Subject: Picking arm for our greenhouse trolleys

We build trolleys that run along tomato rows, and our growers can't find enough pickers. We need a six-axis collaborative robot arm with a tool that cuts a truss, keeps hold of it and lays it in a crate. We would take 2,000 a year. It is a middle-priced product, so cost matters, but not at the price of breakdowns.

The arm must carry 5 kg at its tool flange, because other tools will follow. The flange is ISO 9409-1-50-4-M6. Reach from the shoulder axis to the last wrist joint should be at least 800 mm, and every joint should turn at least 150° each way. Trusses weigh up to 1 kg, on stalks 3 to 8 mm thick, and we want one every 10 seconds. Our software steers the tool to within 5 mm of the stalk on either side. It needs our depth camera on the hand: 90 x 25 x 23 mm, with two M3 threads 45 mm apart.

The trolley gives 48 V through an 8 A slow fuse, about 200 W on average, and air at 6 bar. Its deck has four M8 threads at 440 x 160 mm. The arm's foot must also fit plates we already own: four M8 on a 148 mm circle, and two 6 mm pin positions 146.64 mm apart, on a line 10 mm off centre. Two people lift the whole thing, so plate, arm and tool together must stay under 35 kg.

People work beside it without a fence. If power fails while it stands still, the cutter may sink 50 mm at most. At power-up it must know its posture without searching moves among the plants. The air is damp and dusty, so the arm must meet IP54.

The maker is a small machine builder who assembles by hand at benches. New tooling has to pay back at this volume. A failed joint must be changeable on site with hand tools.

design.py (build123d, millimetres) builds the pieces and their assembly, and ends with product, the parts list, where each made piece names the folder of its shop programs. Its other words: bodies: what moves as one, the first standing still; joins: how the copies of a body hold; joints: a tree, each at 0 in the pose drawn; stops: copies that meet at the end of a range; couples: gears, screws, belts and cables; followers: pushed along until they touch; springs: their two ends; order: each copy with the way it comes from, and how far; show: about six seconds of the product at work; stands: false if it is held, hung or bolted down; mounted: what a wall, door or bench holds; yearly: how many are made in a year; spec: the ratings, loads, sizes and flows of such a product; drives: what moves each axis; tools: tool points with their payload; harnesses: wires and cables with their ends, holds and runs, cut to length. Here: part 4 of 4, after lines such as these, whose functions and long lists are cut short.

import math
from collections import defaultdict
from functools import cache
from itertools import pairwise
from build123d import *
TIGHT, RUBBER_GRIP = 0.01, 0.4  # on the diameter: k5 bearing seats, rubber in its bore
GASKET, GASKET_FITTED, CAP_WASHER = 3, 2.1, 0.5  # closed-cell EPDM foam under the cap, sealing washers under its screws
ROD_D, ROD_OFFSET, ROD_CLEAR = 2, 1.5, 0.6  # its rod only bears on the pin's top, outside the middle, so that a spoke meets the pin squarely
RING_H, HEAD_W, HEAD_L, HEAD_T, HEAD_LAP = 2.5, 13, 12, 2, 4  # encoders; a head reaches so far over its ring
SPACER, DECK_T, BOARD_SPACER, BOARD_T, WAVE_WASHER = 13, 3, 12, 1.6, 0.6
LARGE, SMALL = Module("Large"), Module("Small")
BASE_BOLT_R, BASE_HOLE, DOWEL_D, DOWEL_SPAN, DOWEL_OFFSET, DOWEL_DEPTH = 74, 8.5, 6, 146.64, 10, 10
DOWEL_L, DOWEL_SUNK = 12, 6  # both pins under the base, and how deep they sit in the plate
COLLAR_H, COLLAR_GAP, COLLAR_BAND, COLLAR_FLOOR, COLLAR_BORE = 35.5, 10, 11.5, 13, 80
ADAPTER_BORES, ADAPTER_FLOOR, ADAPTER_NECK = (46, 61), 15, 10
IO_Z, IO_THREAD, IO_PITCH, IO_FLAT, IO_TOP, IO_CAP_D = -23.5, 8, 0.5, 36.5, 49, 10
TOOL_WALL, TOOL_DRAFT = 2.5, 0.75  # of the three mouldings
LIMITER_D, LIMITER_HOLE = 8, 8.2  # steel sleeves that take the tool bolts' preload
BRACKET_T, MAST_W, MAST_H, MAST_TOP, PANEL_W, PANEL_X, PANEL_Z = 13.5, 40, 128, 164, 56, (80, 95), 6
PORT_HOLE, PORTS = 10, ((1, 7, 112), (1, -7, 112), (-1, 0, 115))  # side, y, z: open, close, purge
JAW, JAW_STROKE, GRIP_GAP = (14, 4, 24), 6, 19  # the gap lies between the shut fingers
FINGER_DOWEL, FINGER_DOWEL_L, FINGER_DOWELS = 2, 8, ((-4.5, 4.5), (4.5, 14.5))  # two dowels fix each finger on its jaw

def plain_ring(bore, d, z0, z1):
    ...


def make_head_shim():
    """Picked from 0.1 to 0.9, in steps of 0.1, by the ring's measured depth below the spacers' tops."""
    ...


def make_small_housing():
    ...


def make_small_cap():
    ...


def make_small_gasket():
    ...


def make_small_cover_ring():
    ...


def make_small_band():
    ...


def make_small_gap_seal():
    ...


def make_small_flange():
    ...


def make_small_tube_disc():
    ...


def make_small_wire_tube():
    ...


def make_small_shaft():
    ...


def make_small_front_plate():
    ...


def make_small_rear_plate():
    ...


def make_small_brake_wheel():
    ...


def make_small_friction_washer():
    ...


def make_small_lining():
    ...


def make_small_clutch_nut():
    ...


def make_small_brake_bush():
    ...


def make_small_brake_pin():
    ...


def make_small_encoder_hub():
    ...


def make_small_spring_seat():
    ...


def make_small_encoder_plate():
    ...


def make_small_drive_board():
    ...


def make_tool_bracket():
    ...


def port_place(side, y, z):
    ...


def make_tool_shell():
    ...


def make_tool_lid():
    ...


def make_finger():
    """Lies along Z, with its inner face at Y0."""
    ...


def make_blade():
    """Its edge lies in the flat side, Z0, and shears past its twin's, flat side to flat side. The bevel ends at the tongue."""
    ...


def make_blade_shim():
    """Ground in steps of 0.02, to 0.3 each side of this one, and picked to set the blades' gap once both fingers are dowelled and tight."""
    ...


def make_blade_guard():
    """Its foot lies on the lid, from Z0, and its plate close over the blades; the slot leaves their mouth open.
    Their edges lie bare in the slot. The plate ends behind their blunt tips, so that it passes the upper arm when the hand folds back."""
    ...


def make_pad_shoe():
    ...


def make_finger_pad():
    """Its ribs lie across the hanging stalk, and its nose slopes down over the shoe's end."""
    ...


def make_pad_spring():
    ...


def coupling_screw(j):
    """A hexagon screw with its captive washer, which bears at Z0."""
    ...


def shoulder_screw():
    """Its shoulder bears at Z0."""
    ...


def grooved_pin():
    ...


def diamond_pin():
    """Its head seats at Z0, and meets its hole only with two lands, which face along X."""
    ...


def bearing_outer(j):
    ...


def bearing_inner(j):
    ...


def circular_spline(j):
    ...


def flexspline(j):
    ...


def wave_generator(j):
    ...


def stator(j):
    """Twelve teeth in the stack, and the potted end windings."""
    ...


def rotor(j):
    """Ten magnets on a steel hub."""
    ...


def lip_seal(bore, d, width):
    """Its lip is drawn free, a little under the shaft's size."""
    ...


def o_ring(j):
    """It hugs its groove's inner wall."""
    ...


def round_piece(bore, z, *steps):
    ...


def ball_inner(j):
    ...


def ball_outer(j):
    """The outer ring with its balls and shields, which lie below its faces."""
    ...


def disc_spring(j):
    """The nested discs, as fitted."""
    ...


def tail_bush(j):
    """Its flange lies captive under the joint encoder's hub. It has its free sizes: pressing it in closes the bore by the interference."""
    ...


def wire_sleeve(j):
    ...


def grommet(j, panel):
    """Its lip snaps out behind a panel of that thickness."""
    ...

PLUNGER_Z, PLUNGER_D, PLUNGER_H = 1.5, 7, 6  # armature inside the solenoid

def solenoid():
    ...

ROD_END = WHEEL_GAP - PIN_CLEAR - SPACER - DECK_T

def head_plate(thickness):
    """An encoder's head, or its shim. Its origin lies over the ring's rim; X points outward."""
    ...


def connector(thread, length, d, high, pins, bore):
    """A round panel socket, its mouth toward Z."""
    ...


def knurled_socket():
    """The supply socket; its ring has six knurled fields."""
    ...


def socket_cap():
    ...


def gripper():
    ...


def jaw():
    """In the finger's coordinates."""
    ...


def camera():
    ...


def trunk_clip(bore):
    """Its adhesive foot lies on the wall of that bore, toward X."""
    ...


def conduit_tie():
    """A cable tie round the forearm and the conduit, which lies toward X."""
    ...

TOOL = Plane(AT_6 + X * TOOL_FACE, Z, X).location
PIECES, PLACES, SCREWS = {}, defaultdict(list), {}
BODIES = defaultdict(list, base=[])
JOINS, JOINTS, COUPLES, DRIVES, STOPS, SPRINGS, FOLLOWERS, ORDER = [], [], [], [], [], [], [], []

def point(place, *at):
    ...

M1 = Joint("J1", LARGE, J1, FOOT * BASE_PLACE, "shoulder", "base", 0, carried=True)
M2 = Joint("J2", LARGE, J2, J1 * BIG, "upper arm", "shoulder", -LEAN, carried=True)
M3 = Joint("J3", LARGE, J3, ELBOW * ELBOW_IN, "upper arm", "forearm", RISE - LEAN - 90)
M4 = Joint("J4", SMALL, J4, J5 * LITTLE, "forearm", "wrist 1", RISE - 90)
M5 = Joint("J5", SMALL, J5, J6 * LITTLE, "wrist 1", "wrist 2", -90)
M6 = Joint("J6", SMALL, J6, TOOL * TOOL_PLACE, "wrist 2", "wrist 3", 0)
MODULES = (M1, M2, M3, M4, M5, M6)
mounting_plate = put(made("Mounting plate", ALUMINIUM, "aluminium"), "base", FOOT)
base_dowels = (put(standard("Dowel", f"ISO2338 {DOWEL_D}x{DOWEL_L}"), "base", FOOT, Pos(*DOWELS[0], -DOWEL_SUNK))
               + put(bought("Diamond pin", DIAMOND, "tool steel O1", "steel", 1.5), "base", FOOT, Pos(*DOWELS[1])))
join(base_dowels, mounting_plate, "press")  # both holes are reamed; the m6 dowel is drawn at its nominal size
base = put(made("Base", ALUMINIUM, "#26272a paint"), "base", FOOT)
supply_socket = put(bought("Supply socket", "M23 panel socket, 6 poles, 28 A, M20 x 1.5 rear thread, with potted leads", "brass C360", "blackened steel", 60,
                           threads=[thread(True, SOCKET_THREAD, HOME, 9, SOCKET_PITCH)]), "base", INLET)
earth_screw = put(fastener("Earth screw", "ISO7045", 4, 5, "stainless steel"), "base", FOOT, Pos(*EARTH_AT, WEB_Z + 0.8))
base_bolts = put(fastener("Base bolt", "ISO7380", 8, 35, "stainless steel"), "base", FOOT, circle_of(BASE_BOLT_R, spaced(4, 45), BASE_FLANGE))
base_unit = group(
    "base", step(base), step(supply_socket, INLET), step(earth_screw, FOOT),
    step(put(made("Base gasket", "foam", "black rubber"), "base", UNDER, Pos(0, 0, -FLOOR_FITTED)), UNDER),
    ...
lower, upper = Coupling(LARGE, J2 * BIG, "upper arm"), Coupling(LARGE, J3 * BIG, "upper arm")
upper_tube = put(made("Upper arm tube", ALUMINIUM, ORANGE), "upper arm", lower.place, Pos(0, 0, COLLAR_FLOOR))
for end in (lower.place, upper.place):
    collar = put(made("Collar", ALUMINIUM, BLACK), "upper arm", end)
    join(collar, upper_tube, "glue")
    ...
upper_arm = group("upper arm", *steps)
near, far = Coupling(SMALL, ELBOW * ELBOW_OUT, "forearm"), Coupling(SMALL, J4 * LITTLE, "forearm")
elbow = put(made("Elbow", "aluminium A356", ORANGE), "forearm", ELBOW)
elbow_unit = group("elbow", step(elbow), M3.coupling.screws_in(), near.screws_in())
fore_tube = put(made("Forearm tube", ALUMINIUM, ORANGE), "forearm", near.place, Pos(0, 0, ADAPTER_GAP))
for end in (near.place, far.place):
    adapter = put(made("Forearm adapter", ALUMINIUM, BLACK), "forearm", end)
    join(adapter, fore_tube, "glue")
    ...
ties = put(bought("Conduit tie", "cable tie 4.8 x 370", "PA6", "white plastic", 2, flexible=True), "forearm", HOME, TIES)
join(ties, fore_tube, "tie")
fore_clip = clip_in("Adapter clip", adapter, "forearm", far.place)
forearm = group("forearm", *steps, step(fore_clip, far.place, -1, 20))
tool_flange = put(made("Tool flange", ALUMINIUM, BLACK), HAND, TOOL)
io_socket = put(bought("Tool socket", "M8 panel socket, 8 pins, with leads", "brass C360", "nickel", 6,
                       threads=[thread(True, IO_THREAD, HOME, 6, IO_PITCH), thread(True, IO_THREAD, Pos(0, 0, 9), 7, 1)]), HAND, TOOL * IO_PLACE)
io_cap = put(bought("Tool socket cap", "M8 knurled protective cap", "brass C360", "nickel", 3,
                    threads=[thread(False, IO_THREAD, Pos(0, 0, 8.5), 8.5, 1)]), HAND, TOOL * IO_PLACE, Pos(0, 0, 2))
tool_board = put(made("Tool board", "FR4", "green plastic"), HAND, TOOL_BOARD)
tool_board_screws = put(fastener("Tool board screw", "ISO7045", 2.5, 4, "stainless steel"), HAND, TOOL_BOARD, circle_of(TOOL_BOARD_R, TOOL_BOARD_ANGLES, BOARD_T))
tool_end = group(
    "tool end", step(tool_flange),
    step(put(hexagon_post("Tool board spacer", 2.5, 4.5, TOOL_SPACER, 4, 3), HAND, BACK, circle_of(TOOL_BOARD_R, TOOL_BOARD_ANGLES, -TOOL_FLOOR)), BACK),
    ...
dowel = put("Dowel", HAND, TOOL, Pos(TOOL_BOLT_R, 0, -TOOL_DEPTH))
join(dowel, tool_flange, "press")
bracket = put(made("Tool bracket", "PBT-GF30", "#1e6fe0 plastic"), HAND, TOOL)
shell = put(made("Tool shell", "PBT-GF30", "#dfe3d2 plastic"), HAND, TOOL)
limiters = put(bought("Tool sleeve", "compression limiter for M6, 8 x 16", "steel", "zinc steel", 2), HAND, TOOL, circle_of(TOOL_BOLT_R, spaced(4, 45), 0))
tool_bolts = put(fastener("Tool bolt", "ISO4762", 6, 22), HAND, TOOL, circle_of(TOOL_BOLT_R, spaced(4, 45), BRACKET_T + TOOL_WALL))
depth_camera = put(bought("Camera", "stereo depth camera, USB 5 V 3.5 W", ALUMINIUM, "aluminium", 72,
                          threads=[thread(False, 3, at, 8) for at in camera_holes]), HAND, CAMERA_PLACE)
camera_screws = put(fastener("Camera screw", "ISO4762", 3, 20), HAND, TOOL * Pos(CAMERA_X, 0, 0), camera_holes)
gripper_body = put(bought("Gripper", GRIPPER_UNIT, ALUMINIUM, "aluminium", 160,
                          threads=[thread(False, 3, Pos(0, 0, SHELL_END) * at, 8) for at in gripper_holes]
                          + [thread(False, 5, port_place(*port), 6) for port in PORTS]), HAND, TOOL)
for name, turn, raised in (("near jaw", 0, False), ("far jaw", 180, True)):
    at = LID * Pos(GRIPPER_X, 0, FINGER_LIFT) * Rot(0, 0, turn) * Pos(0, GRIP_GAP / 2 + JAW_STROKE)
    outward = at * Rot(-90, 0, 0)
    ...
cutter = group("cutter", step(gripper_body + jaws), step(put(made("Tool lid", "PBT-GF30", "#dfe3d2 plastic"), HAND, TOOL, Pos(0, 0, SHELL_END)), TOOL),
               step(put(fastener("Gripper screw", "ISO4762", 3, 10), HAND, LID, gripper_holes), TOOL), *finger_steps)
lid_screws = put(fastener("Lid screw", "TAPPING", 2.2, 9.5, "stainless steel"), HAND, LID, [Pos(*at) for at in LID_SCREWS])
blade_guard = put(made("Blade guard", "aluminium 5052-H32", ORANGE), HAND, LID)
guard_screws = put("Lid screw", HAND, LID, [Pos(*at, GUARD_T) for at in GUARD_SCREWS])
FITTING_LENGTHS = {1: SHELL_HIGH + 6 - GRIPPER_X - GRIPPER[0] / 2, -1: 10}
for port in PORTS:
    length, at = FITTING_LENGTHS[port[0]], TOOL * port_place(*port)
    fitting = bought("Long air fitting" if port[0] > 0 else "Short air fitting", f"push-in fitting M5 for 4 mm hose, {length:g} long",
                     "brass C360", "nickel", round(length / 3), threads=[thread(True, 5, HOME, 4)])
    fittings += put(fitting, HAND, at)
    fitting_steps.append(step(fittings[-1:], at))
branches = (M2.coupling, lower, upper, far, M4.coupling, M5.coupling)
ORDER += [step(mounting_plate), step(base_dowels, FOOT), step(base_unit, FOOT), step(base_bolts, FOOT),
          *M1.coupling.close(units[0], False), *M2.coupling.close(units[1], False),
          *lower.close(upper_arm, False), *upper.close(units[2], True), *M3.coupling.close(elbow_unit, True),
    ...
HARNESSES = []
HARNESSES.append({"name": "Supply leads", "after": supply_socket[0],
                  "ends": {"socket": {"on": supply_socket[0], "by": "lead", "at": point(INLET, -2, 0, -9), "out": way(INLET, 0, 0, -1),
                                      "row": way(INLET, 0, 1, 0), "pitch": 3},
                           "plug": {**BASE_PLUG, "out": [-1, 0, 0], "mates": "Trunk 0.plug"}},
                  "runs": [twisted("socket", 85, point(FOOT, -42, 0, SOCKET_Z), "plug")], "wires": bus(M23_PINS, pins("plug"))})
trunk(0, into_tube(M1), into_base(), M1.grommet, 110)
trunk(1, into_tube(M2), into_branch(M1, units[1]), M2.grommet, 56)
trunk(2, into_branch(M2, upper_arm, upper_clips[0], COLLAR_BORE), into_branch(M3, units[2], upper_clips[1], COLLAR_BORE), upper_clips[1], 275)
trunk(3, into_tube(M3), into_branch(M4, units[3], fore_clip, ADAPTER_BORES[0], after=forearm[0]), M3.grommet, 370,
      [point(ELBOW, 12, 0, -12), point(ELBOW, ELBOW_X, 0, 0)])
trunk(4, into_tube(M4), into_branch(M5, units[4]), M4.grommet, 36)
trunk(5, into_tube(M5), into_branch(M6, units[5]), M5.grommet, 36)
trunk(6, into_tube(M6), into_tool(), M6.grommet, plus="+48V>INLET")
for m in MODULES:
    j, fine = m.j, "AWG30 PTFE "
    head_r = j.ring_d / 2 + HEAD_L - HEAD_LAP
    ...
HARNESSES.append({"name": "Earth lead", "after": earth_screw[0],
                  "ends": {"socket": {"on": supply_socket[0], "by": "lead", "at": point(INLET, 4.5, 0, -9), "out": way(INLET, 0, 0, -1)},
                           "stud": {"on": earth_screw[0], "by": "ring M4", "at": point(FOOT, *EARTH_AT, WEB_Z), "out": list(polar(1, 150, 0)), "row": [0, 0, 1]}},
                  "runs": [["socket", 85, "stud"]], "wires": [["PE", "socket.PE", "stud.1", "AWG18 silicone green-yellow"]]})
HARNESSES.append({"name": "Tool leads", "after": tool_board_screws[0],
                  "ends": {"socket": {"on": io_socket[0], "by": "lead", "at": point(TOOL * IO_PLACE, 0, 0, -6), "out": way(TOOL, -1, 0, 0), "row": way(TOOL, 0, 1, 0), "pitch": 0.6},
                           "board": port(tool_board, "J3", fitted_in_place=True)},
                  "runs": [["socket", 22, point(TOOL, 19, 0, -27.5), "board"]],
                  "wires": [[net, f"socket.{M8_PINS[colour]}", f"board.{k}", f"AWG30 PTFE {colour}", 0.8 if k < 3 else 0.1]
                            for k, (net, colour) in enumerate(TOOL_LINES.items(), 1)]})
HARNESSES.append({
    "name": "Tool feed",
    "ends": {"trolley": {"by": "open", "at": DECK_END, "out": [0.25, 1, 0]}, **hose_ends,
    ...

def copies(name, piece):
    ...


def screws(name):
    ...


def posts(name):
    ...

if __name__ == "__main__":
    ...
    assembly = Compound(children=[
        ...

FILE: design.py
        *copies("Large tube seal", lip_seal(LARGE.tube_d, LARGE.tube_seal_d + RUBBER_GRIP / 2, LARGE.tube_seal_w)),  # Large tube seal
        *copies("Large tail bush", tail_bush(LARGE)),  # Large tail bush
        *copies("Large motor encoder ring", plain_ring(LARGE.nut_spigot, LARGE.ring_d, 0, RING_H)),  # Large motor encoder ring
        *copies("Large joint encoder ring", plain_ring(LARGE.hub_spigot, LARGE.ring_d, 0, RING_H)),  # Large joint encoder ring
        *copies("Large wire sleeve", wire_sleeve(LARGE)),  # Large wire sleeve
        *copies("Large board grommet", grommet(LARGE, BOARD_T)),  # Large board grommet
        *copies("Small housing", make_small_housing()),  # Small housing
        *copies("Small cap", make_small_cap()),  # Small cap
        *copies("Small gasket", make_small_gasket()),  # Small gasket
        *copies("Small cover ring", make_small_cover_ring()),  # Small cover ring
        *copies("Small band", make_small_band()),  # Small band
        *copies("Small gap seal", make_small_gap_seal()),  # Small gap seal
        *copies("Small O-ring", o_ring(SMALL)),  # Small O-ring
        *copies("Small flange", make_small_flange()),  # Small flange
        *copies("Small tube disc", make_small_tube_disc()),  # Small tube disc
        *copies("Small wire tube", make_small_wire_tube()),  # Small wire tube
        *copies("Small shaft", make_small_shaft()),  # Small shaft
        *copies("Small front plate", make_small_front_plate()),  # Small front plate
        *copies("Small rear plate", make_small_rear_plate()),  # Small rear plate
        *copies("Small brake wheel", make_small_brake_wheel()),  # Small brake wheel
        *copies("Small friction washer", make_small_friction_washer()),  # Small friction washer
        *copies("Small spring seat", make_small_spring_seat()),  # Small spring seat
        *copies("Small encoder plate", make_small_encoder_plate()),  # Small encoder plate
        *copies("Small drive board", make_small_drive_board()),  # Small drive board
        *copies("Small stator", stator(SMALL)),  # Small stator
        *copies("Small rotor", rotor(SMALL)),  # Small rotor
        *copies("Small wave generator", wave_generator(SMALL)),  # Small wave generator
        *copies("Small flexspline", flexspline(SMALL)),  # Small flexspline
        *copies("Small circular spline", circular_spline(SMALL)),  # Small circular spline
        *copies("Small roller bearing outer", bearing_outer(SMALL)),  # Small roller bearing outer
        *copies("Small roller bearing inner", bearing_inner(SMALL)),  # Small roller bearing inner
        *copies("Small output seal", lip_seal(SMALL.race_d, SMALL.race_d + 4, 2.5)),  # Small output seal
        *copies("Small shaft seal", lip_seal(SMALL.shaft_d, SMALL.seal_d + RUBBER_GRIP / 2, SMALL.seal_w)),  # Small shaft seal
        *copies("Small ball bearing inner", ball_inner(SMALL)),  # Small ball bearing inner
        *copies("Small ball bearing outer", ball_outer(SMALL)),  # Small ball bearing outer
        *copies("Small wave washer", plain_ring(SMALL.ball_d - 4, SMALL.ball_d - 0.4, 0, WAVE_WASHER)),  # Small wave washer
        *copies("Small disc spring", disc_spring(SMALL)),  # Small disc spring
        *copies("Small lining", make_small_lining()),  # Small lining
        *copies("Small clutch nut", make_small_clutch_nut()),  # Small clutch nut
        *copies("Small brake bush", make_small_brake_bush()),  # Small brake bush
        *copies("Small brake pin", make_small_brake_pin()),  # Small brake pin
        *copies("Small encoder hub", make_small_encoder_hub()),  # Small encoder hub
        *copies("Small tube seal", lip_seal(SMALL.tube_d, SMALL.tube_seal_d + RUBBER_GRIP / 2, SMALL.tube_seal_w)),  # Small tube seal
        *copies("Small tail bush", tail_bush(SMALL)),  # Small tail bush
        *copies("Small motor encoder ring", plain_ring(SMALL.nut_spigot, SMALL.ring_d, 0, RING_H)),  # Small motor encoder ring
        *copies("Small joint encoder ring", plain_ring(SMALL.hub_spigot, SMALL.ring_d, 0, RING_H)),  # Small joint encoder ring
        *copies("Small wire sleeve", wire_sleeve(SMALL)),  # Small wire sleeve
        *copies("Small board grommet", grommet(SMALL, BOARD_T)),  # Small board grommet
        *copies("Brake solenoid", solenoid()),  # Brake solenoid
        *copies("Brake plunger", round_piece(0, ROD_END, (ROD_D, PLUNGER_Z), (PLUNGER_D, PLUNGER_Z + PLUNGER_H))),  # Brake plunger
        *copies("Motor encoder head", head_plate(HEAD_T)),  # Motor encoder head
        *copies("Joint encoder head", head_plate(HEAD_T)),  # Joint encoder head
        *copies("Head shim", make_head_shim()),  # Head shim
        *copies("Supply socket", knurled_socket()),  # Supply socket
        *copies("Tool socket", connector(IO_THREAD, 6, (IO_CAP_D - 0.4, IO_THREAD), (2, 9), 8, 6)),  # Tool socket
        *copies("Tool socket cap", socket_cap()),  # Tool socket cap
        *copies("Tool bracket", make_tool_bracket()),  # Tool bracket
        *copies("Tool shell", make_tool_shell()),  # Tool shell
        *copies("Tool lid", make_tool_lid()),  # Tool lid
        *copies("Finger", make_finger()),  # Finger
        *copies("Blade", make_blade()),  # Blade
        *copies("Blade shim", make_blade_shim()),  # Blade shim
        *copies("Blade guard", make_blade_guard()),  # Blade guard
        *copies("Finger pad", make_finger_pad()),  # Finger pad
        *copies("Pad shoe", make_pad_shoe()),  # Pad shoe
        *copies("Pad spring", make_pad_spring()),  # Pad spring
        *copies("Pad guide", shoulder_screw()),  # Pad guide
        *copies("Forearm pin", grooved_pin()),  # Forearm pin
        *copies("Cap washer", plain_ring(3.2, 5.8, 0, CAP_WASHER)),  # Cap washer
        *copies("Gripper", gripper()),  # Gripper
        *copies("Gripper jaw", jaw()),  # Gripper jaw
        *copies("Camera", camera()),  # Camera
        *copies("Long air fitting", round_piece(2.5, -4, (5, 0), (9, FITTING_LENGTHS[1]))),  # Long air fitting
        *copies("Short air fitting", round_piece(2.5, -4, (5, 0), (9, FITTING_LENGTHS[-1]))),  # Short air fitting
        *copies("Collar clip", trunk_clip(COLLAR_BORE)),  # Collar clip
        *copies("Adapter clip", trunk_clip(ADAPTER_BORES[0])),  # Adapter clip
        *copies("Conduit tie", conduit_tie()),  # Conduit tie
        *copies("Tool sleeve", plain_ring(6.3, LIMITER_D, 0, BRACKET_T + TOOL_WALL)),  # Tool sleeve
        *copies("Dowel", round_piece(0, 0, (DOWEL_D, DOWEL_L))),  # Dowel
        *copies("Diamond pin", diamond_pin()),  # Diamond pin
        *copies("Finger dowel", round_piece(0, 0, (FINGER_DOWEL, FINGER_DOWEL_L))),  # Finger dowel
        *posts("Encoder spacer"),  # Encoder spacer
        *posts("Board spacer"),  # Board spacer
        *posts("Large cap post"),  # Large cap post
        *posts("Small cap post"),  # Small cap post
        *posts("Tool board spacer"),  # Tool board spacer
        *copies("Large coupling screw", coupling_screw(LARGE)),  # Large coupling screw
        *screws("Large reducer screw"),  # Large reducer screw
        *screws("Large flange screw"),  # Large flange screw
        *screws("Large rear plate screw"),  # Large rear plate screw
        *copies("Small coupling screw", coupling_screw(SMALL)),  # Small coupling screw
        *screws("Small reducer screw"),  # Small reducer screw
        *screws("Small flange screw"),  # Small flange screw
        *screws("Small rear plate screw"),  # Small rear plate screw
        *screws("Locating screw"),  # Locating screw
        *screws("Tube disc screw"),  # Tube disc screw
        *screws("Encoder screw"),  # Encoder screw
        *screws("Hub screw"),  # Hub screw
        *screws("Board screw"),  # Board screw
        *screws("Tool board screw"),  # Tool board screw
        *screws("Cap screw"),  # Cap screw
        *screws("Earth screw"),  # Earth screw
        *screws("Base cover screw"),  # Base cover screw
        *screws("Base ring screw"),  # Base ring screw
        *screws("Collar screw"),  # Collar screw
        *screws("Tool ring screw"),  # Tool ring screw
        *screws("Camera screw"),  # Camera screw
        *screws("Finger screw"),  # Finger screw
        *screws("Blade screw"),  # Blade screw
        *screws("Gripper screw"),  # Gripper screw
        *screws("Lid screw"),  # Lid screw
        *screws("Tool bolt"),  # Tool bolt
        *screws("Base bolt"),  # Base bolt
    ])

product = {
    "name": "Six-axis collaborative robot arm, 5 kg, with tomato-picking tool",
    "yearly": 2000,
    "pieces": PIECES,
    "bodies": dict(BODIES),
    "joins": JOINS,
    "joints": JOINTS,
    "stops": STOPS,
    "couples": COUPLES,
    "followers": FOLLOWERS,
    "springs": SPRINGS,
    "drives": DRIVES,
    "tools": [{"on": tool_flange[0], "at": point(TOOL), "payload_kg": 5}],
    "harnesses": HARNESSES,
    "order": ORDER,
    "show": [{"move": {"J2": 14, "J3": 3, "J4": -11}, "seconds": 1.2},
             {"move": {"near jaw": JAW_STROKE, "far jaw": JAW_STROKE}, "seconds": 0.4},
             {"move": {"J1": -30, "J2": 5, "J3": 5, "J4": 0, "J5": 20, "J6": 30}, "seconds": 1.2},
             {"move": {"J1": -70, "J2": 40, "J3": 10, "J4": 15, "J5": -15, "J6": -25}, "seconds": 1.5},
             {"move": {"near jaw": 0, "far jaw": 0}, "seconds": 0.4},
             {"move": {"J1": 0, "J2": 0, "J3": 0, "J4": 0, "J5": 0, "J6": 0}, "seconds": 1.6}],
    "stands": False,
    "mounted": mounting_plate,
    # IP54 is the arm's; the picking tool's shell is open at its jaws and fittings
    "spec": {"grams": 30400, "volts": 48, "watts": 200, "ip": 54, "mates": [[tool_flange[0], "PCD 50"], [base[0], "PCD 148"]],
             "flows": [{"of": "air", "bar": 6, "in": point(TOOL * port_place(*at), 0, 0, FITTING_LENGTHS[at[0]] - 1),
                        "out": point(TOOL * port_place(*at), 0, 0, -5), "bore": 2} for at in PORTS]},
}
